Households with pets and hard floors want the daily dust and hair gone without pushing a vacuum cleaner. They need a round robot vacuum cleaner that maps the rooms with a turning laser, cleans along walls, passes under furniture and returns to its dock. It is a middle-priced product, and cost matters in every piece.

Hair winds round turning brushes, so the robot is sold with a plain suction mouth. For carpet, the owner can fit our existing roller brush in its place without tools. The owner also empties the dirt without handling the filter, and changes worn side brushes by hand. The robot works indoors on dry floors, among dust, hair, door sills and stairs. It must notice a knock anywhere on its front half.

It uses our existing dock, which has two upward contacts 74 mm apart and 12 mm above the floor. They stand 41 mm inside the line where the robot's nose stops, and supply 19 V at 0.6 A.

| Target | Limit |
|---|---|
| Yearly volume | 200,000 |
| Width | at most 375 mm |
| Height | at most 105 mm |
| Mass | at most 4 kg |
| Run on one charge | 1.6 h at 22 W average, 12 V system |
| Suction | 1 kPa |
| Dirt held | at least 250 ml, 0.15 kg |
| Travel speed | at least 0.25 m/s |
| Sweep beyond the body's edge | at least 40 mm |
| Door sill crossed | 15 mm |
| Stairs | stops at the edge, forwards and backwards |
| Roller brush, accessory | 5 mm square end, 0.04 N·m at 1,200 rpm |
| Laser safety | Class 1 |

The designer's answer:

### What the targets turn into

The run needs 22 W × 1.6 h = 35 Wh. At the 4 kg limit, rolling on carpet at 0.15 of the weight takes about 6 N, or 3 N a wheel. A 15 mm sill lifts the belly, so the wheels must reach down after the floor. Suction, sill and stairs then shape most of the underside.

### Sharing out the disc

| Choice | Taken | Rejected, and why |
|---|---|---|
| Laser turret | At the rear, 110 mm behind the axle | Over the bin: turret and base are 37 mm tall (58 to 95), so even at 105 mm they would start at 68, inside the bin's height, and block its way out |
| Cells | Ten upright, in a U round the caster | A 2 × 5 brick is 46 mm deep; only 34 mm lies between caster socket and brush chamber |
| Wheels | Sprung arms | Fixed wheels hang in the air when the belly slides over a sill |
| Bumper guide | A V at each end, on a post | Straight guides give no rearward travel when pushed from the side |
| Power to the laser head | Rotary transformer | Slip rings would rub through 10 million turns a year (5 rev/s, 1.6 h a day) |

The bin sits in the middle, right behind the mouth, and lifts out under a lid. Fan and mapping computer fill the tail.

### Wheels that follow the floor

Each wheel's gearcase is also its suspension arm. It swings 26° about a pin 54 mm ahead of the axle, which lets the wheel drop 25 mm. The lowest rigid part of the intake is 3.8 mm up, so a 15 mm sill lifts it 11 mm and the tyres still touch.

A long tension spring pulls with about 13 N at ride height. Its lever is 43 mm and the wheel's is 54 mm, so each tyre gets 13 × 43/54 = 10 N, plus part of the arm's weight. Fully dropped, the spring still pulls about 7.5 N. A short, stiff spring would lose more of its force over that travel.

At a peak of 0.5 N·m the last gear pair carries 0.5/0.0208 = 24 N. On 5.3 mm of face at module 0.8, with a form factor of 0.3, that is 19 MPa, about half the 40 MPa at which moist nylon yields. A jammed wheel could give more, so the motor's current must be limited.

### Four small drives

Gear efficiency is taken as 0.75 and belt efficiency as 0.9. The laser head's need is an estimate with under a tenth to spare, so its drag must be measured.

| Axis | Needs | Motor × ratio gives |
|---|---|---|
| Wheel | 3 N × 34 mm = 0.10 N·m | 0.0025 × 63.6 → 0.12 N·m |
| Side brush | 0.3 N at 75 mm = 0.023 N·m | 0.0012 × 37 → 0.033 N·m |
| Roller brush | 0.04 N·m | 0.008 × 6.7 → 0.040 N·m |
| Laser head | 0.003 N·m | 0.0006 × 6.0 → 0.0033 N·m |

The wheel axle runs in two sintered bushes, and the laser head on one 6804 ball bearing. The other moulded gears turn on 2 mm steel pins or in plain bores. A felt washer wipes each side brush's spindle, where hair would enter.

### From the mouth to the tail

Two guides form a V, 128 mm across, that funnels dirt to a slot 70 mm wide. A rubber lip behind it ends 1.5 mm above the floor, guides dirt into the slot and folds back over sills. The brush chamber stays, because the roller brush needs it. A soft closed duct therefore carries the air across it; otherwise the suction would be spent on the chamber's joints.

Chamber and bin meet on a 45° face, so lowering the bin squeezes the foam seal; on an upright face it would only shear it. A flap shuts the bin's port when the fan stops. Air rises through mesh, foam and pleated filter, falls behind a partition and reaches the fan through a low duct. A door in the bin's floor empties it with the filter in place.

The blower's 52 mm impeller at 15,000 rpm has a tip speed of 41 m/s. Half of ρu² is 0.5 × 1.2 × 41² = 1.0 kPa.

### Knocks and edges

Two steel leaves push the bumper forward until its Vs rest on their posts. The flanks stand at 40° to the travel, so a sideways shift of 1 mm moves that end back 1.2 mm. Two long-lever switches, 36° each side of the nose, feel it.

Five infrared sensors look down. The nose one is 33 mm ahead of the caster's contact, which gives 0.12 s at full speed. Just after reversing, the caster points forward and only 19 mm is left, so the robot must start slowly. The rear pair is 45 mm behind the tyres' contact. When it sees an edge, the rear roller is already 91 mm past it, so the centre of mass must be shown to lie ahead of the tyres. A dropped wheel trips a switch that stops all drives.

### Energy and wiring

Ten nickel metal hydride cells hold 12 V × 3 Ah = 36 Wh. Lithium would be lighter, but the mass limit does not call for it. At 0.6 A a charge takes about 3/0.6 × 1.2 = 6 h.

The main board lies over the cells with sockets round its edge. Leads run back between bin and wheel covers, held in forked ribs. Everything in the upper shell is connected by plugs, and those leads are 80 mm longer than their path, so the shell can be lifted and unplugged.

### Materials at 200,000 a year

This volume pays for moulds, so most shapes are moulded and screwed with thread-forming screws.

| Pieces | Material | Process and what it asks |
|---|---|---|
| Chassis, shell, bumper, lid, top and wheel covers, wheel hubs | PC-ABS | Injection moulding; drafted walls, 3° where mould halves shut on each other |
| Gearcases, side-drive cases and lids, laser base | PBT-GF30 | Injection moulding; stiff bores for pins and bushes |
| Gears | Acetal and nylon | Injection moulding; unlike partners in every mesh. Acetal on acetal would squeak and wear, so of the two middle side-brush gears the one at the motor is nylon, and grey to tell it apart |
| Motor pinions | Brass | Turned and hobbed; pressed on |
| Bin and its doors | Clear PC | Injection moulding; snap loops and pin seats |
| Intake frame, inlet, filter tray, caster fork | ABS | Injection moulding |
| Tyres, side-brush hubs | TPE | Moulded over hub, core and tufts |
| Axles, pivot pins | Steel | Cold headed; axles hardened and ground |
| Bumper leaves, bin handle | Stainless spring steel | Stamped; wire bent |
| Seals | Foam | Die cut |

Motors, blower, pack, ranging and mapping modules, switches, pleated filter, bearing and connectors are bought.

### Building and opening it

Wheel modules, roller gearbox, bin and laser unit are built aside. The chassis takes sensors, caster, wheels, side drives, brush chamber, ducts, fan and boards from above or below. The finished top is plugged in and held by six screws from below. Then come bumper, battery, hatch and intake. The owner reaches the bin under the lid, unlatches the intake frame and pulls off the side brushes, all without tools. The battery needs two screws.

### Check against the brief

| Target | Verdict |
|---|---|
| Volume | Processes suit it; not costed: every piece must be priced before release |
| Width | Met: 337 mm, 350 mm over the bristle tips |
| Height | Met: 95 mm as drawn; about 104 mm with the higher port and filters, to be checked in the new layout |
| Mass | Met: 3.5 kg as drawn; the changes still due may add at most 0.5 kg in all |
| 1.6 h at 22 W | 36/22 = 1.64 h with a new pack, but the stronger blower will draw more; to be tested with it and the new cells, and an aged pack will fall short unless the new cells allow for ageing |
| Suction 1 kPa | Missed by the sum: at most 1.0 − 0.2 = 0.8 kPa with air flowing; to be tested |
| Dirt | Missed: about 280 ml fits below the filter basket, but above 170 ml it reaches the inlet port; filling is to be tested. 0.15 kg is met: 1.5 N on a door whose catch opens at 17 N |
| Speed | Met: 80 rpm on a 68 mm tyre = 0.28 m/s |
| Sweep | Met: 45 mm |
| Sill | Bumper clears 17.5 mm; without a run-up the climb has next to no grip to spare, and is to be tested |
| Stairs | To be tested both ways, on dark and shiny floors |
| Knocks on the front half | To be tested all round |
| Roller brush | Square met: 5.2 mm socket. Speed met: 9,500/6.7 = 1,400 rpm. Torque has no reserve, to be tested; the ratio must rise to about 7.5 (0.045 N·m at 1,270 rpm) |
| Dock | Met: pads 74 mm apart, 12 mm up, 41 mm behind the nose; how far the contacts spring, and so press, is to be asked |
| Class 1 | Met by the bought module's rating |

The weak spots are these:
- The bin's clean outlet is only 38 × 7 mm. At 5 l/s the air there moves at 19 m/s and costs about 0.2 kPa. The filters take their share too, so a stronger blower is needed, sized once their loss is measured; it will draw more power. The pack has only 36/1.6 − 22 = 0.5 W to spare and its bay is full, so its cells need more capacity. The model that follows still has the old blower, cells, bin, nose ramp, fork ribs and roller gears, and can't be released until all of these are changed as the table and this list say.
- Below its inlet port the bin is 250 − 170 = 80 ml short. Port and filters, and with them lid and turret, must sit about 9 mm higher (80 ml over the bin's 149 × 62 mm at the port), while the wall below the port stays where it is; that uses all but 1 mm of the 10 mm that the height limit leaves.
- The nose ramp is 45°. With friction of 0.3, riding up it takes 1.9 times the nose load. At about 7 N that is 13 N, against about 14 N of grip (two tyres at 11.5 N, friction 0.6). The caster fork's dome ends 7 mm up. If the 21 mm roller met the sill's edge there, that would take 2.8 times the load, or 20 N. Three ribs under the fork therefore slope down at 35° to 4 mm above the floor, so that the roller meets the edge there: with the body level that takes 1.27 times the load, and so does the slope with friction of 0.3. But the body then stands 2.5° nose up, which makes both about 1.4 times. With the nose up the load is about 8 N, so that is 11 to 12 N, and the lowered tyres grip with about 12 N. Next to nothing is left, and were their friction 0.5, only a run-up would get it over. So ramp and ribs must be flatter, and the ribs end lower. The tyres in turn meet the edge 56° up their rim, where friction alone would have to be tan 56° = 1.5; their lugs must hook over it, which is to be tested.
- The intake is fixed to the chassis and does not follow uneven floors. Pick-up there is to be tested; if it is poor, the inlet must float.

design.py (build123d, millimetres) builds the pieces and their assembly, and ends with product, the parts list, where each made piece names the folder of its shop programs. Its other words: bodies: what moves as one, the first standing still; joins: how the copies of a body hold; joints: a tree, each at 0 in the pose drawn; after: joints that move first; holds_by: the pair that keeps a setting, or hand, or load; stops: copies that meet at the end of a range; couples: gears, screws, belts and cables; followers: pushed along until they touch; rolls: how it runs on the floor; springs: their two ends; cables: drawn only; order: each copy with the way it comes from, and how far; show: about six seconds of the product at work; comes_out: pulls right out; along: threaded on before the wire is fixed; limbs: a latch, tab or flap that bends as part of its piece; yearly: how many are made in a year; spec: the ratings, loads, sizes and flows of such a product; drives: what moves each axis; tools: tool points with their payload. Part 1 of 5:

FILE: design.py
"""Laser-mapping robot vacuum cleaner, 337 across and 95 high, with its direct suction inlet fitted.

It stands on its wheels, nose toward -y; its left side is +x. Pairs are given for the left side.
"""

import math
from functools import cache

from build123d import *


SIDES = (1, -1)  # left, right


def step(start, length, angle):
    """The point that lies at this distance and angle from another."""
    return start[0] + length * math.cos(math.radians(angle)), start[1] + length * math.sin(math.radians(angle))


def heading(a, b):
    return math.degrees(math.atan2(b[1] - a[1], b[0] - a[0]))


def both(*points):
    """Each point on the left side, then on the right."""
    return [(side * p[0], *p[1:]) for p in points for side in SIDES]


def centres(a, b):
    """Centre distance of two gears."""
    return a[0] * (a[1] + b[1]) / 2


# Mouldings and fits
SKIN, WALL, THIN, CASE_WALL = 3, 2.5, 2, 1.6
DRAFT, FINE_DRAFT, SHUT_DRAFT = 1, 0.6, 3  # the last on edges along which the halves of a mould shut on each other
COVE, CASE_COVE, RIB_COVE = 1, 0.8, 0.6  # inside radii: between walls, in the gearcases, and at the roots of ribs
GATE_PAD = 2.4  # a pip on a gear's web, clear of its running faces, that takes the gate
GATE_ROOM, GATE_RELIEF = 0.6, 8  # the gap beside a gate's vestige, and the width of a relief for it
RUN, GRIP, SEAM = 0.2, 0.06, 0.3  # running play and press, on the diameter; gap round a panel
SHAFT_GRIP, LEAD_IN = 0.012, 0.2  # the knurl of a motor's shaft, in brass
BIG_PILOT, BIG_CLEAR, BIG_BOSS = 2.3, 3.3, 6.2  # for thread-forming screws of 2.9
SMALL_PILOT, SMALL_CLEAR, SMALL_BOSS = 1.75, 2.5, 4.8  # for thread-forming screws of 2.2
FILLED_PILOT = 1.9  # the same, in glass-filled PBT
BOND = 0.1  # play of a glued seat, on the diameter
SEAT_LEAD, RAMP_ANGLE = 0.35, 30  # the cone at the mouth of a pressed seat; faces that ride over a sill

# Heights above the floor
FRONT_FLOOR, REAR_FLOOR, LEDGE, RIM_TOP = 13, 10, 21, 26
DECK_UNDER, DECK, TOP, HEIGHT = 72.8, 75.8, 78, 95

# Chassis
BODY_R, CHASSIS_R = 164.5, 163.2
FRONT_R, FRONT_Y = 156, 5  # the front edge's arc and its centre
FRONT_FLAT_R, REAR_FLAT_R, REAR_CREASE = 138, 141, (155, 19)
RAMP, SHORT_RAMP = (-2.6, 5.8), 2.8  # from the front floor down to the rear floor; between the latches it starts later
LEDGE_STEP, LEDGE_STEP_DEEP = [(144.3, -28), (147.6, -3), (157, -3), (157, -28)], 0.8
SHOULDER_Y = 4.5  # where the full rear body begins
SHELL_SCREWS = both((73.3, -120), (154.7, 13), (104.5, 107.5))
WELL_D, TOWER_TOP = 7.4, 47.5
TANK_SOCKETS, TANK_SOCKET_D, TANK_SOCKET_TOP = both((82, 85)), 16, 18
DRAIN, DRAIN_D = (0, -149), 3.6
NOSE_VENT_R, NOSE_VENT_ANGLE = 149.5, 24.7
DIMPLE = (78, 90.5, -49, -35)
WHEEL_OPENING = [(103, -37), (124.6, -37), (124.6, -31), (140.6, -31), (140.6, -12), (146.3, -3), (146.3, 17), (137.5, 38.3, 1.6), (123.3, 38.3, 5), (123.3, 48.2), (103, 48.2)]
WELL_WALL = (112, 160, -30, 45.5)  # the outboard wall of a wheel's well stands within these x and y
CURB_TOP, NOSE_WALL_TOP, BULKHEAD_Y, BULKHEAD_TOP, REAR_WALL_TOP = 18, 37, 70.6, 52, 70
BULKHEAD_X = (82.2, 142.5)  # from the bin's well into the rim wall
RIM_RIBS = [(124, 138), (145, 122), (193, 122), (204, 122), (215, 122), (236, 138)]  # each rib's angle from the nose, and the radius at which it starts
COMB_X, COMB_Y, COMB_Z, COMB_PRONG = (82.6, 99.8), (-65, 22), (62.5, 71), 1.6  # forked ribs that hold the leads in their lane

# Battery, hatch and charging pads
CELL_D, CELL_L, CELL_Y = 23, 43, -82  # ten sub-C cells, IEC HR23/43 at its largest, stand in a U round the caster
PACK_SLEEVE, PACK_END, CELL_FOOT = 0.15, 0.6, FRONT_FLOOR + THIN  # shrink sleeve; strap, insulator and sleeve at each end
CELLS = both(*[((k + 0.5) * CELL_D, CELL_Y) for k in range(3)], *[((k + 0.5) * CELL_D, CELL_Y - CELL_D) for k in (1, 2)])
BAY_X, BAY_FRONT, BAY_REAR, BAY_TOP, BAY_CORNER = 70, -117.5, -69.5, 59.5, 10
PLUG_BAY, PACK_PLUG, PACK_PLUG_Z = (-6, 30, -63.6), (9.9, 5.3, 25), 26  # the pack's plug lies behind the cells, under the hatch
HATCH_X, HATCH_FRONT, HATCH_REAR = 70.2, -118, -62
HATCH_SCREWS, HATCH_CUP = both((39.3, -66.4)), 8.4
HATCH_TAB_X, HATCH_TAB_W = 2 * CELL_D, 5
PAD_AT, PAD_SIZE, PAD_CORNERS, PAD_T = (37, -124.8), (16.8, 12.4), (3, 1), 0.38
PLINTH_W, PLINTH_FRONT = 24.3, -134.6
PLINTH_Z, PLINTH_SLOPE, PLINTH_TRIM = 12, 45, 52  # low, and sloped into the nose ramp, so that no sill catches on it
PAD_SEAT = PLINTH_Z + PAD_T
PAD_TAB, PAD_TAB_L, PAD_BEND = 5, 2.5, 0.4

# Caster and rear roller
CASTER_Y, CASTER_SOCKET_D, FORK_R, TRAIL = -115, 40.6, 18.5, 7
CASTER_D, CASTER_END_D, CASTER_W, CASTER_PIN = 21, 16, 20, (3, 30)
CASTER_ROOF, FORK_TOP = 30, 27
PIVOT_PIN_D, PIVOT_PIN_L, PIVOT_HEAD, PIVOT_KNURL = 4, 28, (6.5, 2.4), 5.5  # caster stem and arm pivot
STEM_HEAD_Z = 51.4
FORK_ARCH = 22  # the pocket's front follows the roller's barrel
RUNNER_X, RUNNER_TOE, RUNNER_SLOPE = (-5, 0, 5), (-5.2, 4), 35  # ribs under the fork's front; y and z of their lowest point
FORK_FOOT, FORK_RIM, FORK_JAW = (7, 4.9, 16.2, 10.3), 1.4, 2.6  # the flat face round the roller: z, y and its half axes; its pockets leave a rim and two jaws
REAR_Y, REAR_D, REAR_W, REAR_PIN = 136, 10, 20, (2.5, 30)
BRACKET_X, BRACKET_FRONT, BRACKET_REAR, BRACKET_TAB, BRACKET_NOSE = 21, -10.4, 7, 11, -16.8
BRACKET_TOP, BRACKET_FOOT, BRACKET_SCREWS = 12, 3.2, both((15, -5))

# Drop sensors: radius, and angle from the nose
DROP_L, DROP_W, DROP_H = 30, 7.4, 7
DROP_PLACES = [(141, 0), (147, 64.7), (147, -64.7), (152.8, 107.2), (152.8, -107.2)]
DROP_EYES = [(-4.6, 9), (5.2, 6.5)]  # middle and length of the emitter's and the receiver's window
DROP_SLIT, DROP_WALL_X, DROP_WALL, DROP_SOLE = 3.4, 0.9, 1.2, 1
DROP_PANE, DROP_LENS = (10.2, 4.6, 1), (2.6, 1.1)  # radius and rise of the lens
DROP_OPTIC, DROP_SQUINT = 4.6, 0.6  # each optic's distance from the wall; its lens lies nearer, so the two axes cross on the floor
DROP_BOARD, DROP_PAD_X, DROP_SIGNAL_X = (27.6, 5, 1), 12.2, 9.45

# Gears: module, teeth, shift
PRESSURE, BACKLASH = 20, 0.06
GEAR_PIN, PIN_GRIP, PIN_FLOOR, PIN_BOSS = (2, 14), 0.02, 0.6, 4.6
PINION, PINION_W = (0.5, 12, 0.3), 4.5
FIRST_WHEEL, FIRST_PINION = (0.5, 44, -0.3), (0.6, 12, 0.3)
SECOND_WHEEL, SECOND_PINION = (0.6, 48, -0.3), (0.8, 12, 0.3)
AXLE_WHEEL = (0.8, 52, -0.3)
SIDE_WHEEL = (0.5, 40, -0.3)
IDLER, ROLLER_WHEEL = (0.6, 36, -0.3), (0.6, 22, 0.3)
AXLE_GATE, IDLER_GATE = (5.8, 0), (3.8, 0)
GEAR_LOW, GEAR_HIGH, CASE_ROOM, CASE_W = 2.2, 11.3, 11.8, 13.4  # across a gearcase, from its motor face
PIN_END = PIN_FLOOR + GEAR_PIN[1] + 0.05
ARM_PIN_FLOOR, ARM_PIN_BOSS, ARM_PIN_CAP = -0.4, 3.5, 0.8
ARM_PIN_END = ARM_PIN_FLOOR + GEAR_PIN[1] + 0.05
HUB_D, SQUARE = 10.4, 5  # the brush drives' hollow shafts, and the brushes' square

# Motors: can diameter, length, shaft diameter, length, boss diameter, screw pitch, thread
WHEEL_MOTOR = (24.4, 30.8, 2, 6.8, 6.2, 17, 2.5)
SIDE_MOTOR = (32, 19.5, 2, 7.5, 6.2, 17, 2.5)
ROLLER_MOTOR = (27.7, 37.8, 2.3, 8, 10, 16, 2.5)
LASER_MOTOR = (24.4, 12.3, 2, 8, 6, 17, 2)
ENCODER_POLES = 8
HALL_ANGLE = 1.5 * 360 / ENCODER_POLES  # a pole and a half apart, so in quadrature

# Drive wheel
TRACK, TYRE_D, TYRE_W, HUB_R = 229, 68, 18, 30.4
LUGS, LUG_W, LUG_H, LUG_L = 22, 3.6, 1.8, 10
TYRE_X = (TRACK - TYRE_W) / 2
CASE_X, CASE_SEAM, DRUM_R, DRUM_SCREW_R, KNOB = TYRE_X + TYRE_W + 1, 7.2, 25.5, 24.7, (7.5, 18.5)
AXLE = (0, TYRE_D / 2)  # y, z
AXLE_D, AXLE_SEAT, AXLE_KNURL, AXLE_L = 3.97, (3.5, 8.2), (21.5, 29), 33.7
AXLE_X, COLLAR_D, COLLAR, GEAR_SEAT_D = TYRE_X + 1, 6, (19.8, 21), 4.05  # the gear is pressed up to the collar
BUSH, BUSH_BOSS, BUSH_REACH = (4, 8, 4), 11, 9.5

# Suspension arm: y, z
PIVOT, SWING, PIVOT_TUBE = (-54, 23.5), 26, (8, 19.3, 2.6)
PIVOT_PLAY, PIVOT_LAND, SADDLE_W, SADDLE_TOP = 0.1, 7, 16.6, 25.5
SECOND_AT = step(AXLE, centres(SECOND_PINION, AXLE_WHEEL), 152)
FIRST_AT = step(SECOND_AT, centres(FIRST_PINION, SECOND_WHEEL), 145)
MOTOR_AT = step(FIRST_AT, centres(PINION, FIRST_WHEEL), 225)
MOTOR_DOWN = step(PIVOT, math.dist(PIVOT, MOTOR_AT), heading(PIVOT, MOTOR_AT) - SWING)
MOTOR_LOBE, FIRST_LOBE, SECOND_LOBE = 13.6, 13.7, 17.2
MOTOR_TURN = 135
DRUM_SCREWS = [step(AXLE, DRUM_SCREW_R, a) for a in (-150, -90, -30, 70)]
NOSE_SCREW = step(MOTOR_AT, 14.8, 134)
CASE_DOWELS, CASE_DOWEL = [step(AXLE, 26.4, 42), step(FIRST_AT, 14.9, 35)], (2.4, 5.5)
SPRING_Z, SPRING_X, SPRING_PEGS, SPRING_PEG_D = 66.6, 136.8, (-52, 27), 4
SPRING_D, SPRING_WIRE, SPRING_COILS, SPRING_FREE, SPRING_TENSION = 6.4, 0.7, 46, 43, 1.5  # 13 N with the wheel up, 7.6 N with it down
SPRING_L = SPRING_PEGS[1] - SPRING_PEGS[0] + SPRING_PEG_D  # inside the hooks, like the free length
GUARD_X, GUARD_W, GUARD_FRONT, GUARD_REAR, GUARD_ROOF = 103, 42.5, -62, 48.6, 69.8  # inside of the wheel cover
SHELF_Y, SHELF_Z, SHELF_W = (-58, -36), 60.3, 14.5  # keeps the leads off the motor's tail
GUARD_TAB_X, GUARD_TABS, GUARD_SEAT, GUARD_DOWEL = 96.5, [(-36, -20), (-1, 9), (31, 47)], 23, 3
GUARD_SCREWS, GUARD_DOWELS = [(GUARD_TAB_X, y) for y in (-31, 4, 42)], [(GUARD_TAB_X, y) for y in (-23.5, 34.5)]

# Lever microswitch 13 x 6
SWITCH_L, SWITCH_H, SWITCH_T, SWITCH_HOLES, SWITCH_HOLE = 12.8, 6.5, 5.8, 6.5, 2
SWITCH_TAGS = (-5.08, 0)  # common, under the lever's hinge, and normally open; the third tag stays free
LEVER_AT, LEVER_L, LEVER_LIFT, LEVER_SWING, LEVER_PRESSED = (-5.4, 5.3), 10.8, 12.5, 10.5, 5.95
LIFT_SWITCH = (MOTOR_DOWN[0] + WHEEL_MOTOR[0] / 2 + LEVER_PRESSED, MOTOR_DOWN[1] + 5)  # y, z
BUMP_R, BUMP_ANGLE, BUMP_ASIDE, BUMP_Z = 147.4, 36, 1.5, 24.4  # each bump switch faces its quarter of the bumper
BUMP_LEVER_L, BUMP_LIFT, BUMP_SWING, PUSHER_W = 20, 11.4, 9.4, 11  # the long lever rests on its pusher, and trips after 1.4 of its 3.2

# Side brush
BRUSH_AT, BRUSH_ANGLE, BRUSH_R, BRUSH_HUB_D = (100, -94.3), 8, 75, 24.5
SLEEVE_R, SLEEVE_D, TUFT_ROOT, TUFT_TIP, TUFT_T, STRANDS = 25.5, 5.6, 3.2, 10, 2, 5
DISH_AT, DISH_R, DISH_TOP, DOME_R, DOME_Z = (95, -90), 26.3, 19, 11, 14.5
HUB_NOTCH = (8.8, 4.6)  # the V in the rim round each arm: its apex, and half its mouth
BRUSH_TOP, BRUSH_FOOT, ARM_Z, CATCH_Z = 14.1, 6.5, 10.4, 24
DROOP, TUFT_BEND = 12, 95  # left straight, a tuft would end 6.5 below the floor
CORE_FLANGE, CORE_NECK, CORE_HOLE = (10.8, 12.4), 10.4, 1.5

# Side brush drive
SIDE_CENTRES = centres(PINION, SIDE_WHEEL)
SIDE_SECOND = step(BRUSH_AT, SIDE_CENTRES, 30)
SIDE_FIRST = step(SIDE_SECOND, SIDE_CENTRES, 142)
SIDE_MOTOR_AT, SIDE_MOTOR_TURN = step(SIDE_FIRST, SIDE_CENTRES, 200), 110
SIDE_SCREWS, SIDE_LOBE = [(85, -104), (114.5, -70.5)], 12.7
SIDE_FLOOR, SIDE_SEAT, SIDE_LID = 25, 36.1, 38.6
SIDE_GEAR_Z, SIDE_RISE, SIDE_PINION_W, SIDE_WHEEL_W = 27.1, 3.2, 3.5, 2.5
FELT = (17, 2)

# Intake frame and direct inlet
FRAME_X, FRAME_Y, FRAME_Z, FRAME_CORNER = (-95.5, 76.7), (-68.6, -4.5), 9, (11.5, 5.6)
INLET_X, INLET_Y, INLET_CREASE, INLET_Z, GUIDE_Z = 66, (-62.8, -10.6), -49.5, 7, 3.8
SLOT_X, SLOT_Y = 34.8, (-35.6, -26)
GUIDE = [(36, SLOT_Y[1]), (59.3, INLET_CREASE), (64, -45), (64, -39.8), (40.6, -16.2)]
LATCH_X, LATCH_W, SCOOP_Y, LATCH_RIB = (-73.6, 54.7), 16, 9.5, 1.4
FRAME_RAMP, FRAME_EDGE, KEY_X, KEY_DEEP = 5, 1, (49.5, 62), 1.6  # two keys on the inlet lie in notches of the frame's rear bar
LIP_T, LIP_EDGE, LIP_Z = 2.2, 0.7, 1.5
LATCH_TOP, LATCH_T, LATCH_REAR, LATCH_BARB, SCOOP_TOP = 25, 1.3, 1.8, 1.2, 14  # the barb still holds with the frame pushed forward
HOOK_Y, HOOK_W, HOOK_CATCH, HOOK_SWING, BARB = -55, 8, 26, 6, 0.7
RISER_BORE, RISER_LEAN, RISER_FOOT, RISER_FLANGE, RISER_SQUEEZE = (71.7, 11.7), 20, INLET_Z + THIN, 1.2, 0.3

# Brush housing and roller drive: y, z
HOUSING_X, HOUSING_Y, HOUSING_TOP, HOOD_X, HOOD_FRONT = 70, (-61, -9), 45, 45, -32.8
SLOPE, PORT_Y, PORT = 24, -19.5, (70, 8.5)  # the sloped face has y + z = SLOPE; the port in plan
SEAL_T, SEAL_GAP, SEAL_W = 4, 2.7, 4  # all seals are soft open-cell polyurethane foam, 5 kPa at this squeeze
HOUSING_SCREWS, HOUSING_EARS, HOUSING_SEAT = [(-45, -4.5), (30, -4.5), (74.5, -35)], (-90, -90, 180), 22.5
ROLLER_AT = (-35, 21)
IDLER_AT = step(ROLLER_AT, centres(IDLER, ROLLER_WHEEL), 97)
ROLLER_FIRST = step(IDLER_AT, centres(FIRST_PINION, IDLER), 154)
ROLLER_MOTOR_AT = step(ROLLER_FIRST, centres(PINION, FIRST_WHEEL), 86)
ROLLER_MOUNTS = [(-57.5, 28.5), (-13.5, 29.5)]
ROLLER_SCREWS = [step(ROLLER_AT, 10.8, 170), step(IDLER_AT, 14.3, 75), step(ROLLER_MOTOR_AT, 13.6, 150)]
ROLLER_PILOT, ROLLER_GEAR_LOW = 13.4, 6

# Dust bin and filters
BIN_X, BIN_Y, BIN_FLOOR, BIN_TOP, BIN_WALL = 76.5, (-27, 61), 18.6, 70.5, 2
BIN_SLOPE = SLOPE + SEAL_GAP * math.sqrt(2)
BIN_STEP, PARTITION_Y, TRAY_Z = (46, 26.5), 49, 64.5
FILTER_X, FILTER_Y, FILTER_Z = 54, (-6, 42), 56.5
MESH_T, FOAM_T, PLEAT_H = 0.3, 2, 7.2
OUTLET, BIN_WELL_FOOT = (38, (51, 58)), 27
BAND, BAND_GAP, BAND_SKIRT = 3, 2.2, 3.2  # the square foam bands round tray and door, the gap that they fill, the skirt that carries them
CLASP_Y, CLASP_W, CLASP_L, LUG = sum(BIN_Y) / 2, 16, 13, (6, 0.9)  # a loop at each end of the door, over a lug on the bin
RIM_LEAD, FLAP_T, FLAP_LAP, FLAP_ROOT, FLAP_OPEN = 0.9, 0.5, 1.5, 3.5, 60
DUMP_X, DUMP_Y, DUMP_T, DUMP_SEAL_T, DUMP_GAP = 60, (16, 41.5), 1.8, 2, 1.4  # the opening in the floor, its door and its seal
DUMP_Z = BIN_FLOOR - DUMP_GAP
DUMP_HINGE, DUMP_PIN, DUMP_HEEL, KNUCKLE_R = (6.5, DUMP_Z), (2, 14), 3.6, 2.3
DUMP_LUG, DUMP_PIN_X, DUMP_TAB_Y = (36, 42), 33.5, 56
DUMP_OPEN = round(135 - math.degrees(math.acos((BIN_SLOPE - sum(DUMP_HINGE)) / math.sqrt(2) / DUMP_HEEL)))  # the heel meets the sloped wall
CATCH_Y, CATCH_W, CATCH_T, CATCH_BAR, CATCH_LUG = BIN_STEP[0] + 0.5, 14.5, 1.1, (24.2, 26), (6, 0.6)
BAIL_D, BAIL_SPAN, BAIL_LEG, BAIL_END, BAIL_BEND, BAIL_EYE = 1.6, 76, 28, 9, 4, (2.8, 2.1)
BAIL_AT, BAIL_TIP, BAIL_LUG = (24, BIN_TOP + BIN_WALL + 1.1), BAIL_SPAN / 2 - BAIL_END, (27.5, 33.7)
GRIP_X, GRIP_Y = 16, (-20, -2)

# Fan and ducts
EXHAUST_TURN, FAN_OFFSET = -10, (25.8, 114)
FAN_AT = step(step((0, 0), FAN_OFFSET[0], EXHAUST_TURN), FAN_OFFSET[1], 90 + EXHAUST_TURN)
FAN_R, FAN_Z, FAN_H, FAN_EYE, NOZZLE, NOZZLE_END = 35, 26.5, 20, 30, 18, 150.5
FAN_EAR_R, FAN_EAR_Z, FAN_EARS = 41, 9, (10, 210)
FAN_SCREWS = [step(FAN_AT, FAN_EAR_R, a + EXHAUST_TURN) for a in FAN_EARS]
DUCT_R, DUCT_FRONT, DUCT_TOP, DUCT_SEAT = 22, 47.5, FAN_Z - SEAL_GAP, 20.8
DUCT_SCREWS = [(FAN_AT[0] - DUCT_R - 4.5, 84), (FAN_AT[0] + DUCT_R + 4.5, 69)]
MUFFLER, VENTS, VENT_PITCH, VENT_W, VENT_TOP = (40, 20, 6), 9, 1.8, 3.7, 47

# Upper shell, cover, lid and button
SHELL_FRONT_R, SHELL_FRONT_Y, SKIRT_FOOT = 157, 4, 48
COVER_FRONT_R, COVER_FRONT_Y, COVER_R = 148.5, 3.5, 163.6
COVER_SCREWS, COVER_SEAT = both((105, -92), (132, 64), (68, 128)), 69
LID_X, LID_FRONT, HINGE, LID_OPEN, STUB = 79.3, -65, (64, 74.3), 101.5, (3, 4)
FINGER_X, FINGER_Y, FINGER_SLOPE, FINGER_Z = 11, (-80, -62), -73, 68.8
MAGNETS, MAGNET = both((70, -53), (70, -38)), (10, 1)
BUTTON_AT, BUTTON_D, BUTTON_TRAVEL, BUTTON_FLOAT = (0, -105), 16, 0.3, 0.6
ROCKER_AT, ROCKER_Z, ROCKER_CUT, ROCKER_TILT = (48, -46), 70.8, (13.5, 8.5), 11
SPEAKER_AT, SPEAKER_D, SPEAKER_H = (0, -46), 28, 5
RESET_AT, LAMP_AT = (-22, -42), (-22, -52)
EYE_ANGLES, EYE_SIZE = (0, -52), (24, 8, 9)  # dock receiver at the nose, wall sensor on the right

# Laser turret
LASER_AT, CAP_R, CAP_FOOT, PILLAR_R, PILLARS = (0, 110), 38.5, 89.5, 35, (30, 150, 210, 330)
LASER_BASE, LASER_EAR_R, LASER_EARS = 58, 37.5, (55, 118, -118, -55)
ROTOR_R, ROTOR_Z, ROTOR_DECK, HOOD_HEAD = 30, (61.5, 77), 73, 91
BEARING, BEARING_Z, BEARING_BOND = (20, 32, 7), 62, 0.25  # 6804, bonded in seats that allow for the moulding's scatter
COIL_POST, COIL_GAP, COIL_D, COIL_H = 6, 11.5, 16.2, 5
BELT_Z, BELT_D, BELT_R, PULLEY_R, LASER_MOTOR_X = 64, 1.5, 29.6, 4.9, -52
PULLEY_D, PULLEY_W = 11, 5
GATE_R, GATE_TEETH = 23, 15
RANGER_SCREWS, HOOD_SCREWS, OPTICS, OPTICS_Z = both((12, 12)), both((19, 12)), (-14, 12), 83.5

# Bumper
BUMPER_R, BUMPER_Y, BUMPER_END, BUMPER_FOOT, BUMPER_TRAVEL = 168.5, 2.5, -3.5, 19, 4
STRIP_R, STRIP_Z, STRIP_SCREW_R = (152.5, 165), (18, 20.6), 161
STRIP_ANGLES, STRIP_RECESS = range(-84, 85, 24), (5.2, 1.4)
STRIP_SLOT = 3.3  # its screws pass radial slots, since strip and bumper shrink unlike by 0.5 on the radius
STRIP_SCREWS = [step((0, BUMPER_Y), STRIP_SCREW_R, a - 90) for a in STRIP_ANGLES]
BUMPER_BOSS, BUMPER_BOSS_TOP = 5.4, 29
POST_AT, POST_D, NOTCH_ANGLE = (150, -27), 5, 40  # a V at each end rests on a post, and turns a push from the side into travel
TONGUE_X, TONGUE_Y, TONGUE_Z = 145, (-28.3, -18.5), 25
END_TRAVEL, FLANK_TRAVEL, BUFFER_W = 5.5, 2.6, 10  # of an end, and of a flank, that is knocked alone
PANE_X, PANE_Z, PANE_LAP, PANE_END = 143, (50, 61), 2, -75  # the flange is cut off blunt at this y
LEAF_T, LEAF_W, LEAF_BEND, LEAF_Y, LEAF_SEAT = 0.3, 7, 1.2, -147.5, 38.5
LEAF_ROOT, LEAF_ANGLE, LEAF_L, LEAF_TIP, LEAF_SCREW, LEAF_PEG = (4, 15), 17, 30.5, (40, 3), (9, -131), (9, -125)
LEAF_SOLE, LEAF_PEG_D, LEAF_FREE = (5, 13, -122.5), 2, 11  # free, it is bent so many degrees further

# Boards
BOARD = [(66, -70), (66, -116), (50, -134), (-50, -134), (-66, -116), (-66, -70)]
BOARD_Z, BOARD_T, BOARD_SCREWS, BOARD_PROPS = 64.6, 1.6, both((53, -76), (45, -111)), both((12, -88))
BOARD_TOP = BOARD_Z + BOARD_T
TACT_H = 5
PH, XH, MICROFIT = (2, 7.6, 4.8, 2.5), (2.5, 11.5, 6.1, 2.5), (3, 9.9, 4.4, 7.6)  # side-entry sockets: pitch, depth, height, and how far the plug stands out
MICROFIT_LATCH, PLUG_RELIEF = 7, (19, 47, -81, -60, 74.2)  # a mated Micro-Fit 3.0 over its thumb latch; the deck is hollowed above it
SOCKETS = {  # series, ways, middle of the mouth, direction of the mouth
    "battery": (MICROFIT, 3, (27.3, -70), 90), "switch": (MICROFIT, 2, (39.7, -70), 90), "roller": (XH, 2, (-29, -70), 90),
    "speaker": (PH, 2, (16.8, -70), 90), "keys": (PH, 4, (-19, -70), 90), "charge": (XH, 2, (0, -134), -90),
    "fan": (PH, 4, (66, -78.5), 0), "left wheel": (PH, 8, (66, -96), 0), "left brush": (PH, 2, (66, -110.5), 0),
    "mapping": (PH, 6, (-66, -78.5), 180), "right wheel": (PH, 8, (-66, -96), 180), "right brush": (PH, 2, (-66, -110.5), 180),
    "left sensors": (PH, 9, (36, -134), -90), "right sensors": (PH, 9, (-36, -134), -90),
    "nose sensor": (PH, 3, (10, -134), -90), "dock receiver": (PH, 4, (-10, -134), -90), "wall sensor": (PH, 3, (-20.5, -134), -90),
}
MAPPER_AT, MAPPER_SIZE, MAPPER_Z = (-50, 108), (77, 40), 28
MAPPER_HOLES = [(x * (MAPPER_SIZE[0] / 2 - 4), y * (MAPPER_SIZE[1] / 2 - 4)) for x in SIDES for y in SIDES]
MAPPER_SCREWS = [(MAPPER_AT[0] + x, MAPPER_AT[1] + y) for x, y in MAPPER_HOLES]


# Sketches and features

FAR = 400
TAN = math.tan(math.radians(DRAFT))


def outline(points, radius=0):
    """A sketch through corners (x, y), or (x, y, corner radius)."""
    with BuildSketch() as sketch:
        Polygon(*[p[:2] for p in points], align=None)
        for p in points:
            if r := p[2] if len(p) > 2 else radius:
                fillet(sketch.vertices().sort_by_distance((*p[:2], 0))[0], r)
    return sketch.sketch


def rect(x0, x1, y0, y1, radius=0):
    with BuildSketch() as sketch:
        with Locations(((x0 + x1) / 2, (y0 + y1) / 2)):
            size = abs(x1 - x0), abs(y1 - y0)
            RectangleRounded(*size, radius) if radius else Rectangle(*size)
    return sketch.sketch


def disc(at, radius):
    with BuildSketch() as sketch:
        with Locations(tuple(at[:2])):
            Circle(radius)
    return sketch.sketch


def lobes(circles, less=0):
    """Overlapping circles (centre, radius) as one sketch."""
    with BuildSketch() as sketch:
        for at, radius in circles:
            add(disc(at, radius - less))
    return sketch.sketch


def link(a, ra, b, rb):
    """Two circles and the straight flanks between them."""
    way, lean = heading(a, b), math.degrees(math.acos((ra - rb) / math.dist(a, b)))
    with BuildSketch() as sketch:
        with BuildLine():
            one = ThreePointArc(step(a, ra, way + lean), step(a, ra, way + 180), step(a, ra, way - lean))
            two = ThreePointArc(step(b, rb, way - lean), step(b, rb, way), step(b, rb, way + lean))
            Line(one @ 1, two @ 0)
            Line(two @ 1, one @ 0)
        make_face()
    return sketch.sketch


def grown(sketch, by):
    with BuildSketch() as bigger:
        add(sketch)
        offset(amount=by, kind=Kind.INTERSECTION)
    return bigger.sketch


def softened(sketch, radius=COVE):
    """The sketch with all its corners rounded."""
    with BuildSketch() as soft:
        add(sketch)
        fillet(soft.vertices(), radius)
    return soft.sketch


def prism(sketch, z0, z1, slope=DRAFT):
    """The sketch, laid at z0 and extruded to z1; its sides lean in by the slope on the way."""
    start = Plane((0, 0, z0), z_dir=(0, 0, 1 if z1 > z0 else -1))
    with BuildPart() as part:
        extrude(Pos(0, 0, z0) * sketch, abs(z1 - z0), dir=start.z_dir)
        if slope:
            draft([f for f in part.faces() if abs(f.normal_at().Z) < 0.01], start, slope)
    return part.part


def block(x0, x1, y0, y1, z0, z1, slope=DRAFT, radius=0):
    return prism(rect(x0, x1, y0, y1, radius), z0, z1, slope)


def rib(x0, x1, y0, y1, root, tip):
    """A wall that has these sizes at its tip and thickens toward its root."""
    return block(x0, x1, y0, y1, tip, root, -FINE_DRAFT)


def across(sketch, x0, x1):
    """A section in y and z, extruded along x."""
    with BuildPart() as part:
        extrude(Plane.YZ.offset(x0) * sketch, abs(x1 - x0), dir=(x1 - x0, 0, 0))
    return part.part


def lengthwise(sketch, y0, y1, slope=0):
    """A section in x and z, extruded along y."""
    return Plane.XZ * prism(sketch, -y0, -y1, slope)


def turned(profile, at=(0, 0)):
    """A profile of (radius, z) corners, revolved about an upright axis."""
    with BuildPart() as part:
        revolve(Plane.XZ * outline(profile), Axis.Z)
    return Pos(*at) * Rot(0, 0, 97) * part.part


def peg(at, d, z0, z1, slope=0):
    """A round of this diameter at z0, which narrows by the slope toward z1."""
    start, length = Plane((*at[:2], z0), z_dir=(0, 0, 1 if z1 > z0 else -1)), abs(z1 - z0)
    if slope:
        return Solid.make_cone(d / 2, d / 2 - length * math.tan(math.radians(slope)), length, start)
    return Solid.make_cylinder(d / 2, length, start)


def bosses(points, d, root, tip):
    return [peg(p, d, tip, root, -FINE_DRAFT) for p in points]


def holes(points, d, z0, z1):
    return [peg(p, d, z0, z1) for p in points]


def pilots(points, d, mouth, floor):
    """Deep holes for thread-forming screws, drafted."""
    return [peg(p, d, mouth, floor, FINE_DRAFT) for p in points]


def lead_ins(points, d, mouth, way):
    """Cones at the mouths of holes that run up (1) or down (-1) from there."""
    return [peg(p, d + 2 * SEAT_LEAD, mouth, mouth + way * 2 * SEAT_LEAD, 30) for p in points]


def waisted(d, z0, z1, land, at=(0, 0), slope=DRAFT):
    """A long bore: a straight land in the middle, drafted toward both ends."""
    middle, r = (z0 + z1) / 2, d / 2
    mouth = r + (z1 - z0 - land) / 2 * math.tan(math.radians(slope))
    return turned([(0, z0), (mouth, z0), (r, middle - land / 2), (r, middle + land / 2), (mouth, z1), (0, z1)], at)


def join(*features):
    add(list(features))


def cut(*features):
    add(list(features), mode=Mode.SUBTRACT)


def keep(feature):
    add(feature, mode=Mode.INTERSECT)


def sharp_edges(among, way=1):
    """Those of the part's edges at which two faces meet in a sharp inside corner; in the solid of a hollow, that is an outside one (way -1)."""
    among, normals, corners = set(among), {}, ShapeList()
    for face in faces():
        for edge in face.edges():
            if edge in among:
                normal = face.normal_at(edge @ 0.5)
                if way * normals.setdefault(edge, normal).cross(normal).dot(edge % 0.5) > 0.5:
                    corners.append(edge)
    return corners


def junctions():
    """The edges along which the last features meet the part, or each other."""
    seams = Compound(edges(Select.NEW))
    return [edge for edge in edges(Select.LAST) if seams.distance_to(edge @ 0.5) < 0.001]


def rooted(radius, *features):
    """Joins the features, with a fillet where they meet the part."""
    join(*features)
    fillet(sharp_edges(junctions()), radius)


def coved(pocket, radius, way=1):
    """A pocket that opens upward (1) or downward (-1), with a fillet round its floor."""
    with BuildPart() as rounded:
        add(pocket)
        fillet(rounded.faces().sort_by(Axis.Z)[0 if way > 0 else -1].edges(), radius)
    return rounded.part


def paired(*features):
    """Each feature on the left side, and its mirror image on the right."""
    return [*features, *[f.mirror(Plane.YZ) for f in features]]


def mirrored(part, plane):
    with BuildPart() as other:
        add(part)
        mirror(about=plane, mode=Mode.REPLACE)
    return other.part


@cache
def teeth(gear):
    """Involute spur teeth; one of them points along x."""
    module, count, shift = gear
    pressure, pitch = math.radians(PRESSURE), module * count / 2
    base, root, tip = pitch * math.cos(pressure), pitch - module * (1.25 - shift), tip_radius(gear)
    involute = lambda angle: math.tan(angle) - angle
    half = (module * (math.pi / 2 + 2 * shift * math.tan(pressure)) - BACKLASH) / 2 / pitch + involute(pressure)
    low, edges = max(root, base), []
    at = lambda r, k, side: step((0, 0), r, 360 * k / count + side * math.degrees(half - involute(math.acos(min(base / r, 1)))))
    for k in range(count):
        for side in SIDES:
            edges.append(Edge.make_three_point_arc(at(low, k, side), at(0.6 * low + 0.4 * tip, k, side), at(tip, k, side)))
            if low > root:
                edges.append(Edge.make_line(at(root, k, side), at(low, k, side)))
        edges += [Edge.make_line(at(tip, k, -1), at(tip, k, 1)), Edge.make_line(at(root, k, 1), at(root, k + 1, -1))]
    return Face(Wire.combine(edges)[0])


def tip_radius(gear):
    module, count, shift = gear
    return module * (count / 2 + shift + (0.9 if shift > 0 else 1))


def meshed(turn, gear, at, mate, mate_at):
    """How far the mate is turned, so that its teeth lie in the gaps of the gear."""
    way = heading(at, mate_at)
    return way + 180 + 180 / mate[1] - (turn - way) * gear[1] / mate[1]


def upright(at, z, turn=0):
    return Pos(*at[:2], z) * Rot(0, 0, turn)


def inverted(at, z, turn=0):
    return upright(at, z, turn) * Rot(180, 0, 0)


def outward(side, x, at, turn=0, way=1):
    """A piece whose axis points out to that side (or in, way -1), at (y, z), turned about x."""
    return Location(Plane((side * x, *at), x_dir=(0, *step((0, 0), 1, turn)), z_dir=(side * way, 0, 0)))


def on_rim(radius, angle, z, centre_y=0):
    """At this angle from the nose, with -y pointing out."""
    return Pos(0, centre_y, z) * Rot(0, 0, angle) * Pos(0, -radius, 0)


def bump_place(side):
    """A bump switch, with its lever outward and toward the nose."""
    seat = on_rim(BUMP_R, side * BUMP_ANGLE, BUMP_Z, BUMPER_Y) * Pos(side * BUMP_ASIDE, 0)
    return seat * (Rot(0, 0, 180) if side > 0 else inverted((0, 0), SWITCH_T))


def handed(side, turn):
    return turn if side > 0 else 180 - turn


# Chassis

def ramp(lift=0):
    """All that lies above the rear floor and behind the ramp."""
    y0, y1 = RAMP[0] + lift, RAMP[1] + lift
    return across(outline([(y0 - 1, 99), (y0, FRONT_FLOOR + lift), (y1 + 2.8, REAR_FLOOR + lift - 1), (FAR, REAR_FLOOR + lift - 1), (FAR, 99)]), -FAR, FAR)


def plinth():
    """Ramped on all sides but the hatch's; at its outer corner it runs out into the nose ramp."""
    rise, flare = 4, PLINTH_SLOPE
    inset, edge = (FRONT_FLOOR - PLINTH_Z) * math.tan(math.radians(flare)), FRONT_FLAT_R + 0.2
    x, half, front = PAD_AT[0], PLINTH_W / 2 - inset, PLINTH_FRONT + inset
    with BuildPart() as boss:
        join(prism(outline([(x - half, front, 4), (x + half, front, 4), (x + half, HATCH_FRONT), (x - half, HATCH_FRONT)]), PLINTH_Z, PLINTH_Z + rise, -flare))
        keep(peg((0, 0), 2 * edge, PLINTH_Z, PLINTH_Z + rise, PLINTH_TRIM - 90))
        keep(block(0, FAR, -FAR, HATCH_FRONT, 0, LEDGE, 0))
    return boss.part


@cache
def chassis_skin():
    rise = LEDGE - FRONT_FLOOR
    with BuildPart() as rear:
        join(turned([(0, REAR_FLOOR), (REAR_FLAT_R, REAR_FLOOR, 10), REAR_CREASE, (CHASSIS_R, LEDGE, 2), (CHASSIS_R + 0.05, RIM_TOP - 1), (CHASSIS_R + 0.05, TOP), (0, TOP)]))
        keep(ramp())
        cut(*paired(prism(outline([(150, -9), (150, -1.5), (170, 7), (170, -9)]), 0, 99, 0)))
    with BuildPart() as skin:
        join(turned([(0, FRONT_FLOOR), (FRONT_FLAT_R, FRONT_FLOOR, 3), (FRONT_FLAT_R + rise, LEDGE), (BODY_R, LEDGE), (BODY_R, TOP), (0, TOP)]))
        keep(prism(disc((0, FRONT_Y), FRONT_R) & rect(-FAR, FAR, -FAR, RAMP[1]), 0, 99, 0))
        join(rear.part, *paired(plinth()))
        cut(across(outline([(RAMP[0] - 1, FRONT_FLOOR), (SHORT_RAMP, FRONT_FLOOR, SKIN / 2), (RAMP[1], REAR_FLOOR), (RAMP[0] - 1, REAR_FLOOR)]), *LATCH_X))
        for x, way in zip(LATCH_X, (-1, 1)):  # a rib guards each latch
            inner = x + way * (LATCH_W / 2 + SEAM)
            join(block(inner, inner + way * LATCH_RIB, FRAME_Y[1] + 0.5, RAMP[1], FRONT_FLOOR + 1, REAR_FLOOR, FINE_DRAFT))
    return skin.part


@cache
def chassis_room():
    """All that lies above the floor pan and its rim."""
    rise, inner = LEDGE - FRONT_FLOOR, CHASSIS_R - SKIN
    with BuildPart() as rear:
        join(turned([(0, REAR_FLOOR + SKIN), (REAR_FLAT_R - 0.9, REAR_FLOOR + SKIN, 10 - SKIN), (REAR_CREASE[0] - 1.1, REAR_CREASE[1] + 2.8, SKIN), (inner, LEDGE + 2.4, COVE), (inner + 0.05, RIM_TOP), (FAR, RIM_TOP), (FAR, 98), (0, 98)]))
        keep(ramp(SKIN))
    with BuildPart() as room:
        join(turned([(0, FRONT_FLOOR + SKIN), (FRONT_FLAT_R - 1, FRONT_FLOOR + SKIN), (FRONT_FLAT_R + rise - 1, LEDGE + SKIN), (FAR, LEDGE + SKIN), (FAR, 98), (0, 98)]))
        keep(block(-FAR, FAR, -FAR, SHOULDER_Y, 0, 99, 0))
        join(rear.part)
    return room.part


def bay_plan(wall=0):
    left, right, rear = PLUG_BAY
    cells = rect(-BAY_X - wall, BAY_X + wall, BAY_FRONT - wall, BAY_REAR + wall, BAY_CORNER + wall) - disc((0, CASTER_Y), CASTER_SOCKET_D / 2 + THIN - wall)
    return cells + rect(left - wall, right + wall, CELL_Y, rear + wall, 1.5 + wall)


def hatch_plan(gap=0):
    x, front, rear = HATCH_X + gap, HATCH_FRONT - gap, HATCH_REAR + gap
    return outline([(-x, front, 9 + gap), (x, front, 9 + gap), (x, rear), (-x, rear)])


def pad_plan(gap=0, open_by=0):
    x, y, (front, rear) = PAD_SIZE[0] / 2 + gap, PAD_SIZE[1] / 2 + gap, PAD_CORNERS
    return outline([(-x, -y, front + gap), (x, -y, front + gap), (x, y + open_by, rear), (-x, y + open_by, rear)])


def drop_plan(gap=0):
    x, y = DROP_L / 2 + gap, DROP_W / 2 + gap
    return outline([(-x, -y, 4.5 + gap), (x, -y, 4.5 + gap), (x, y), (-x, y)])


def bracket_plan(gap):
    """The bracket is gated at its nose."""
    return rect(-BRACKET_X - gap, BRACKET_X + gap, BRACKET_FRONT - gap, BRACKET_REAR + gap, 4 + gap) + rect(-BRACKET_TAB - gap, BRACKET_TAB + gap, BRACKET_NOSE - max(gap, GATE_ROOM), 0, 1 + gap)


def dish(wall=0):
    """The hollow in which a side brush's arms turn."""
    return turned([(0, REAR_FLOOR), (DISH_R + 3 + wall, REAR_FLOOR), (DISH_R - DISH_TOP + FRONT_FLOOR + wall / 2, DISH_TOP + wall, 12 + wall), (0, DISH_TOP + wall)], DISH_AT)


def dome(wall=0):
    return turned([(0, DOME_Z + wall), (DOME_R - wall * 0.6, DOME_Z + wall, COVE if wall else 0), (DOME_R + 3.2 - wall, LEDGE + 0.5 + wall), (0, LEDGE + 0.5 + wall)], BRUSH_AT)


def wheel_well(wall=0, top=GUARD_ROOF - 0.4):
    return prism(grown(outline(WHEEL_OPENING), wall) if wall else outline(WHEEL_OPENING), REAR_FLOOR - 1, top, FINE_DRAFT)


def well_span():
    """The part of a wheel's well that is walled up to the cover's roof"""
    return block(*WELL_WALL, REAR_FLOOR - 2, TOP, SHUT_DRAFT)


@cache
def chassis_pockets():
    """Bays and sockets that open downward."""
    low = REAR_FLOOR - 1
    with BuildPart() as bay:
        join(prism(bay_plan(), FRONT_FLOOR - 1, BAY_TOP, FINE_DRAFT))
        fillet(sharp_edges(bay.edges().filter_by_position(Axis.Z, FRONT_FLOOR, TOP), -1), CASE_COVE)
    return [
        bay.part,
        prism(hatch_plan(SEAM), FRONT_FLOOR + THIN, low, -DRAFT),
        block(-GATE_RELIEF / 2, GATE_RELIEF / 2, HATCH_REAR, HOUSING_Y[0], FRONT_FLOOR + THIN, low, -DRAFT),  # clears the gates of hatch and brush housing
        *holes(HATCH_SCREWS, HATCH_CUP + 2 * SEAM, FRONT_FLOOR - 1, FRONT_FLOOR + 3.5),
        coved(peg((0, CASTER_Y), CASTER_SOCKET_D, FRONT_FLOOR - 1, CASTER_ROOF, FINE_DRAFT), COVE, -1),
        *[peg(p, WELL_D, low, TOWER_TOP - WALL, FINE_DRAFT) for p in SHELL_SCREWS],
        *[coved(peg(p, TANK_SOCKET_D, low, TANK_SOCKET_TOP, DRAFT), COVE, -1) for p in TANK_SOCKETS],
        prism(Pos(0, REAR_Y) * bracket_plan(SEAM), low, BRACKET_TOP, 0),
        *[on_rim(r, a, 0) * prism(drop_plan(BOND / 2), LEDGE, low, -DRAFT) for r, a in DROP_PLACES],
        *[block(x - LATCH_W / 2 - SEAM, x + LATCH_W / 2 + SEAM, FRAME_Y[1] - 2, SCOOP_Y, low, SCOOP_TOP, DRAFT, 2) for x in LATCH_X],
    ]


@cache
def chassis_openings():
    """Slots that pass through the floor pan."""
    low, (left, right) = REAR_FLOOR - 1, FRAME_X
    return [
        block(-HOUSING_X - CASE_W - 3, HOUSING_X + SEAM, HOUSING_Y[0] - SEAM, HOUSING_Y[1] + SEAM, low, 20, 0),
        *[block(x - LATCH_W / 2 - SEAM, x + LATCH_W / 2 + SEAM, FRAME_Y[1] - 2, LATCH_REAR + 0.1, low, 20, 0) for x in LATCH_X],
        *[block(x0, x1, HOOK_Y - HOOK_W / 2 - SEAM, HOOK_Y + HOOK_W / 2 + HOOK_SWING, HOOK_CATCH, low, -FINE_DRAFT) for x0, x1 in ((left - 0.1, left + 3), (right - 3, right + 0.1))],
    ]


def rim_wall(outer, top, start, end, centre_y=0):
    """A curved wall on the floor pan between two angles from the nose"""
    centre, lean = (0, centre_y), (top - RIM_TOP) * TAN
    with BuildPart() as wall:
        join(turned([(outer - SKIN, LEDGE), (outer, LEDGE), (outer, RIM_TOP - 2), (outer - lean, top), (outer - lean - THIN + 0.2, top)], centre))
        keep(prism(outline([centre, *[step(centre, 250, a - 90) for a in (start, (start + end) / 2, end)]]), LEDGE, TOP))
    return wall.part


def chassis_walls():
    """The battery's bay, the caster's socket, the bulkheads and the rim walls, with their ribs"""
    low = REAR_FLOOR - 2
    with BuildPart() as bay:
        join(prism(bay_plan(THIN), FRONT_FLOOR - 1, BAY_TOP + THIN, FINE_DRAFT))
        fillet(sharp_edges(bay.edges()), COVE)
    return [
        bay.part, peg((0, CASTER_Y), CASTER_SOCKET_D + 2 * THIN + 0.2, FRONT_FLOOR - 1, CASTER_ROOF + WALL, FINE_DRAFT),
        *bosses([(0, CASTER_Y)], 2 * PIVOT_PIN_D, CASTER_ROOF, STEM_HEAD_Z - RUN),
        *[peg(p, WELL_D + 2 * THIN, low, TOWER_TOP, FINE_DRAFT) for p in SHELL_SCREWS[4:]],
        *paired(
            rib(BULKHEAD_X[0], BULKHEAD_X[0] + THIN, 13, BULKHEAD_Y + THIN, low, BULKHEAD_TOP), rib(BULKHEAD_X[0] + 1, BULKHEAD_X[1], BULKHEAD_Y, BULKHEAD_Y + THIN, low, BULKHEAD_TOP),
            comb(COMB_Y[1]), rim_wall(FRONT_R - 0.3, NOSE_WALL_TOP, 1.5, 19, FRONT_Y),
        ),
        *[on_rim(0, a, 0) * rib(-0.9, 0.9, -CHASSIS_R + 3, -start, low, RIM_TOP - 1) for a, start in RIM_RIBS],
        *[rim_wall(BODY_R - SKIN - SEAM, REAR_WALL_TOP, *span) for span in ((115, 159), (181, 245))],
        rib(-LID_X - 4, 10, BULKHEAD_Y, BULKHEAD_Y + THIN, low, BULKHEAD_TOP), *[rib(x - 0.9, x + 0.9, BULKHEAD_Y + 1, 121, low, RIM_TOP - 1) for x in (-62, -38, -4)],
    ]


def comb(y):
    return rib(*COMB_X, y - 0.8, y + 0.8, REAR_FLOOR - 2, COMB_Z[1])

def chassis_ribs():
    """The walls of the wheels' wells, the tank's sockets, the ribs round the bin, and the bosses that stand free on the floor pan"""
    low = REAR_FLOOR - 2
    with BuildPart() as well_wall:
        join(wheel_well(THIN))
        keep(well_span())
    return [
        *paired(
            well_wall.part, comb(COMB_Y[0]),
            *bosses(GUARD_SCREWS, BIG_BOSS, low, GUARD_SEAT), *bosses(GUARD_DOWELS, GUARD_DOWEL + 2, low, GUARD_SEAT), *bosses([POST_AT], POST_D, LEDGE, BUMPER_BOSS_TOP),
            *bosses([LEAF_SCREW], SMALL_BOSS, CASTER_ROOF + 1, LEAF_SEAT), *bosses([LEAF_PEG], 3.6, CASTER_ROOF + 1, LEAF_SEAT),
            rib(DUMP_X + 8, DUMP_X + 9.6, 13, 44, low, BIN_FLOOR),  # carries the bin
            rib(BIN_X - 0.55, BIN_X + 1.3, 13, BIN_STEP[0] + 2.4, low, BIN_WELL_FOOT - 2), rib(BIN_X - 8, BIN_X + 1.3, BIN_STEP[0] + 0.6, BIN_STEP[0] + 2.4, low, BIN_WELL_FOOT - 2),  # guide the bin
        ),
        *[peg(p, TANK_SOCKET_D + 2 * THIN, low, TANK_SOCKET_TOP + WALL, DRAFT) for p in TANK_SOCKETS],
        *bosses(HOUSING_SCREWS, BIG_BOSS, low, HOUSING_SEAT), *bosses(DUCT_SCREWS, BIG_BOSS, low, DUCT_SEAT), *bosses(FAN_SCREWS, BIG_BOSS, low, FAN_Z + FAN_EAR_Z),
        *bosses(BOARD_SCREWS, SMALL_BOSS, BAY_TOP + 1, BOARD_Z), *bosses(BOARD_PROPS, 3, BAY_TOP + 1, BOARD_Z),
    ]


def chassis_towers():
    """What else rises from the floor pan: seats, curbs, stops, and the towers and bosses that lean on its slopes and walls"""
    low = REAR_FLOOR - 2
    stop_y, stop_z = MOTOR_DOWN[0], MOTOR_DOWN[1] - MOTOR_LOBE
    head_x, end_y = CASE_X + PIVOT_TUBE[2] + SEAM, TONGUE_Y[1] + END_TRAVEL
    return [
        *holes(HATCH_SCREWS, HATCH_CUP + 3, low, FRONT_FLOOR + 5.5), *bosses(HATCH_SCREWS, SMALL_BOSS, low, FRONT_FLOOR + 13),
        *[peg(p, WELL_D + 2 * THIN, low, TOWER_TOP, FINE_DRAFT) for p in SHELL_SCREWS[:4]],
        prism(Pos(0, REAR_Y) * bracket_plan(WALL), low, BRACKET_TOP + THIN, 0),
        *[on_rim(r, a, 0) * prism(drop_plan(1.5), LEDGE + DROP_H - 1.5, low, -DRAFT) for r, a in DROP_PLACES],
        *[block(x - LATCH_W / 2 - THIN, x + LATCH_W / 2 + THIN, FRAME_Y[1] - 3.5, SCOOP_Y + THIN, low, SCOOP_TOP + THIN, DRAFT, 2) for x in LATCH_X],
        *[rib(x + way * 0.1, x + way * 1.9, HOOK_Y - HOOK_W / 2, HOOK_Y + HOOK_W / 2, low, HOOK_CATCH) for x, way in zip(FRAME_X, (-1, 1))],
        *paired(
            dish(WALL), wheel_well(THIN, CURB_TOP), rib(GUARD_X - THIN, GUARD_X - 0.2, GUARD_FRONT - THIN, -36, low, CURB_TOP),
            rib(CASE_X + 3.8, CASE_X + 6, stop_y - 3, stop_y + 3, low, stop_z),
            *bosses(SIDE_SCREWS, BIG_BOSS, low, SIDE_SEAT), rib(head_x, head_x + WALL, PIVOT[0] - SADDLE_W / 2, PIVOT[0] + SADDLE_W / 2, low, SADDLE_TOP),
            bump_place(1) * rib(-6, 6, -1.3, 4, low - BUMP_Z, 0),
            rib(141, 153, end_y, end_y + WALL, low, BUMPER_BOSS_TOP), rib(153 - WALL, 153, end_y, -3, low, BUMPER_BOSS_TOP),  # stop the bumper's end
            prism(link(SHELL_SCREWS[0], 2, (BAY_X - 3, BAY_FRONT + 3), 2), low, TOWER_TOP, FINE_DRAFT),  # ties the screw's tower to the bay
        ),
        *bosses(MAPPER_SCREWS, SMALL_BOSS, low, MAPPER_Z),
    ]


def bumper_buffers():
    """Six pads on the front edge, each square to the boss of the bumper whose knock it takes"""
    reach = lambda angle: STRIP_SCREW_R - BUMPER_BOSS / 2 - max(BUMPER_TRAVEL * math.cos(math.radians(angle)), FLANK_TRAVEL)
    return [on_rim(reach(a), a, 0, BUMPER_Y) * block(-BUFFER_W / 2, BUFFER_W / 2, 0, 3, LEDGE, LEDGE + SKIN, 0) for a in STRIP_ANGLES[1:-1]]


def chassis_notches():
    """The saddle that carries the outer end of an arm's pivot, and the forks of the wire combs"""
    (y, z), r, x = PIVOT, (PIVOT_HEAD[0] + BOND) / 2, CASE_X + PIVOT_TUBE[2]
    saddle = disc(PIVOT, r) + outline([(y - r, z), (y + r, z), (y + r + 0.05, SADDLE_TOP + 1), (y - r - 0.05, SADDLE_TOP + 1)])
    return [across(saddle, x, x + 4), *[block(COMB_X[0] + COMB_PRONG, COMB_X[1] - COMB_PRONG, y - 1.5, y + 1.5, COMB_Z[0], COMB_Z[1] + 1, -DRAFT) for y in COMB_Y]]


def nose_lead_in():
    """The rear edge of the nose sensor's well is sloped, so that the edge of a sill slides out of it."""
    y = DROP_W / 2 - DROP_PLACES[0][0]
    return across(outline([(y - 0.5, FRONT_FLOOR - 0.5), step((y + 1.4, FRONT_FLOOR), 1, -RAMP_ANGLE), step((y + 1.4, FRONT_FLOOR), 2.2, 180 - RAMP_ANGLE)]), -DROP_L / 2, DROP_L / 2)


def pad_slots():
    x, y = PAD_AT
    inner = PAD_SIZE[0] / 2 + PAD_BEND - 0.1
    slot = lambda x0, x1, top: block(x + x0, x + x1, y - PAD_TAB / 2 - 0.1, y + PAD_TAB / 2 + 0.1, REAR_FLOOR, top, 0)
    return [slot(-inner, inner, PAD_SEAT), *[slot(s * inner, s * (inner + 1.1), PAD_SEAT + THIN + 0.5) for s in SIDES]]


def chassis_windows():
    """Gaps in the battery bay for the hatch's tabs and the pack's lead, and the drop sensors' seats, formed from above."""
    half = HATCH_TAB_W / 2 + 0.5
    return [
        *paired(block(HATCH_TAB_X - half, HATCH_TAB_X + half, HATCH_FRONT - 4, BAY_FRONT + 0.3, FRONT_FLOOR + THIN, TOP, -SHUT_DRAFT)),
        block(CELL_D - 5, CELL_D + 5, BAY_REAR - 5, PLUG_BAY[2] + 4, PACK_PLUG_Z + PACK_PLUG[2] + 1, TOP, -SHUT_DRAFT),
        *[on_rim(r, a, 0) * prism(drop_plan(BOND / 2), LEDGE, LEDGE + DROP_H, -FINE_DRAFT) for r, a in DROP_PLACES],
        *paired(block(PAD_AT[0] - 10.3, PAD_AT[0] + 10.3, PAD_AT[1] - 7, PAD_AT[1] + 4.3, PAD_SEAT + THIN, 19, -DRAFT, 1)),
    ]
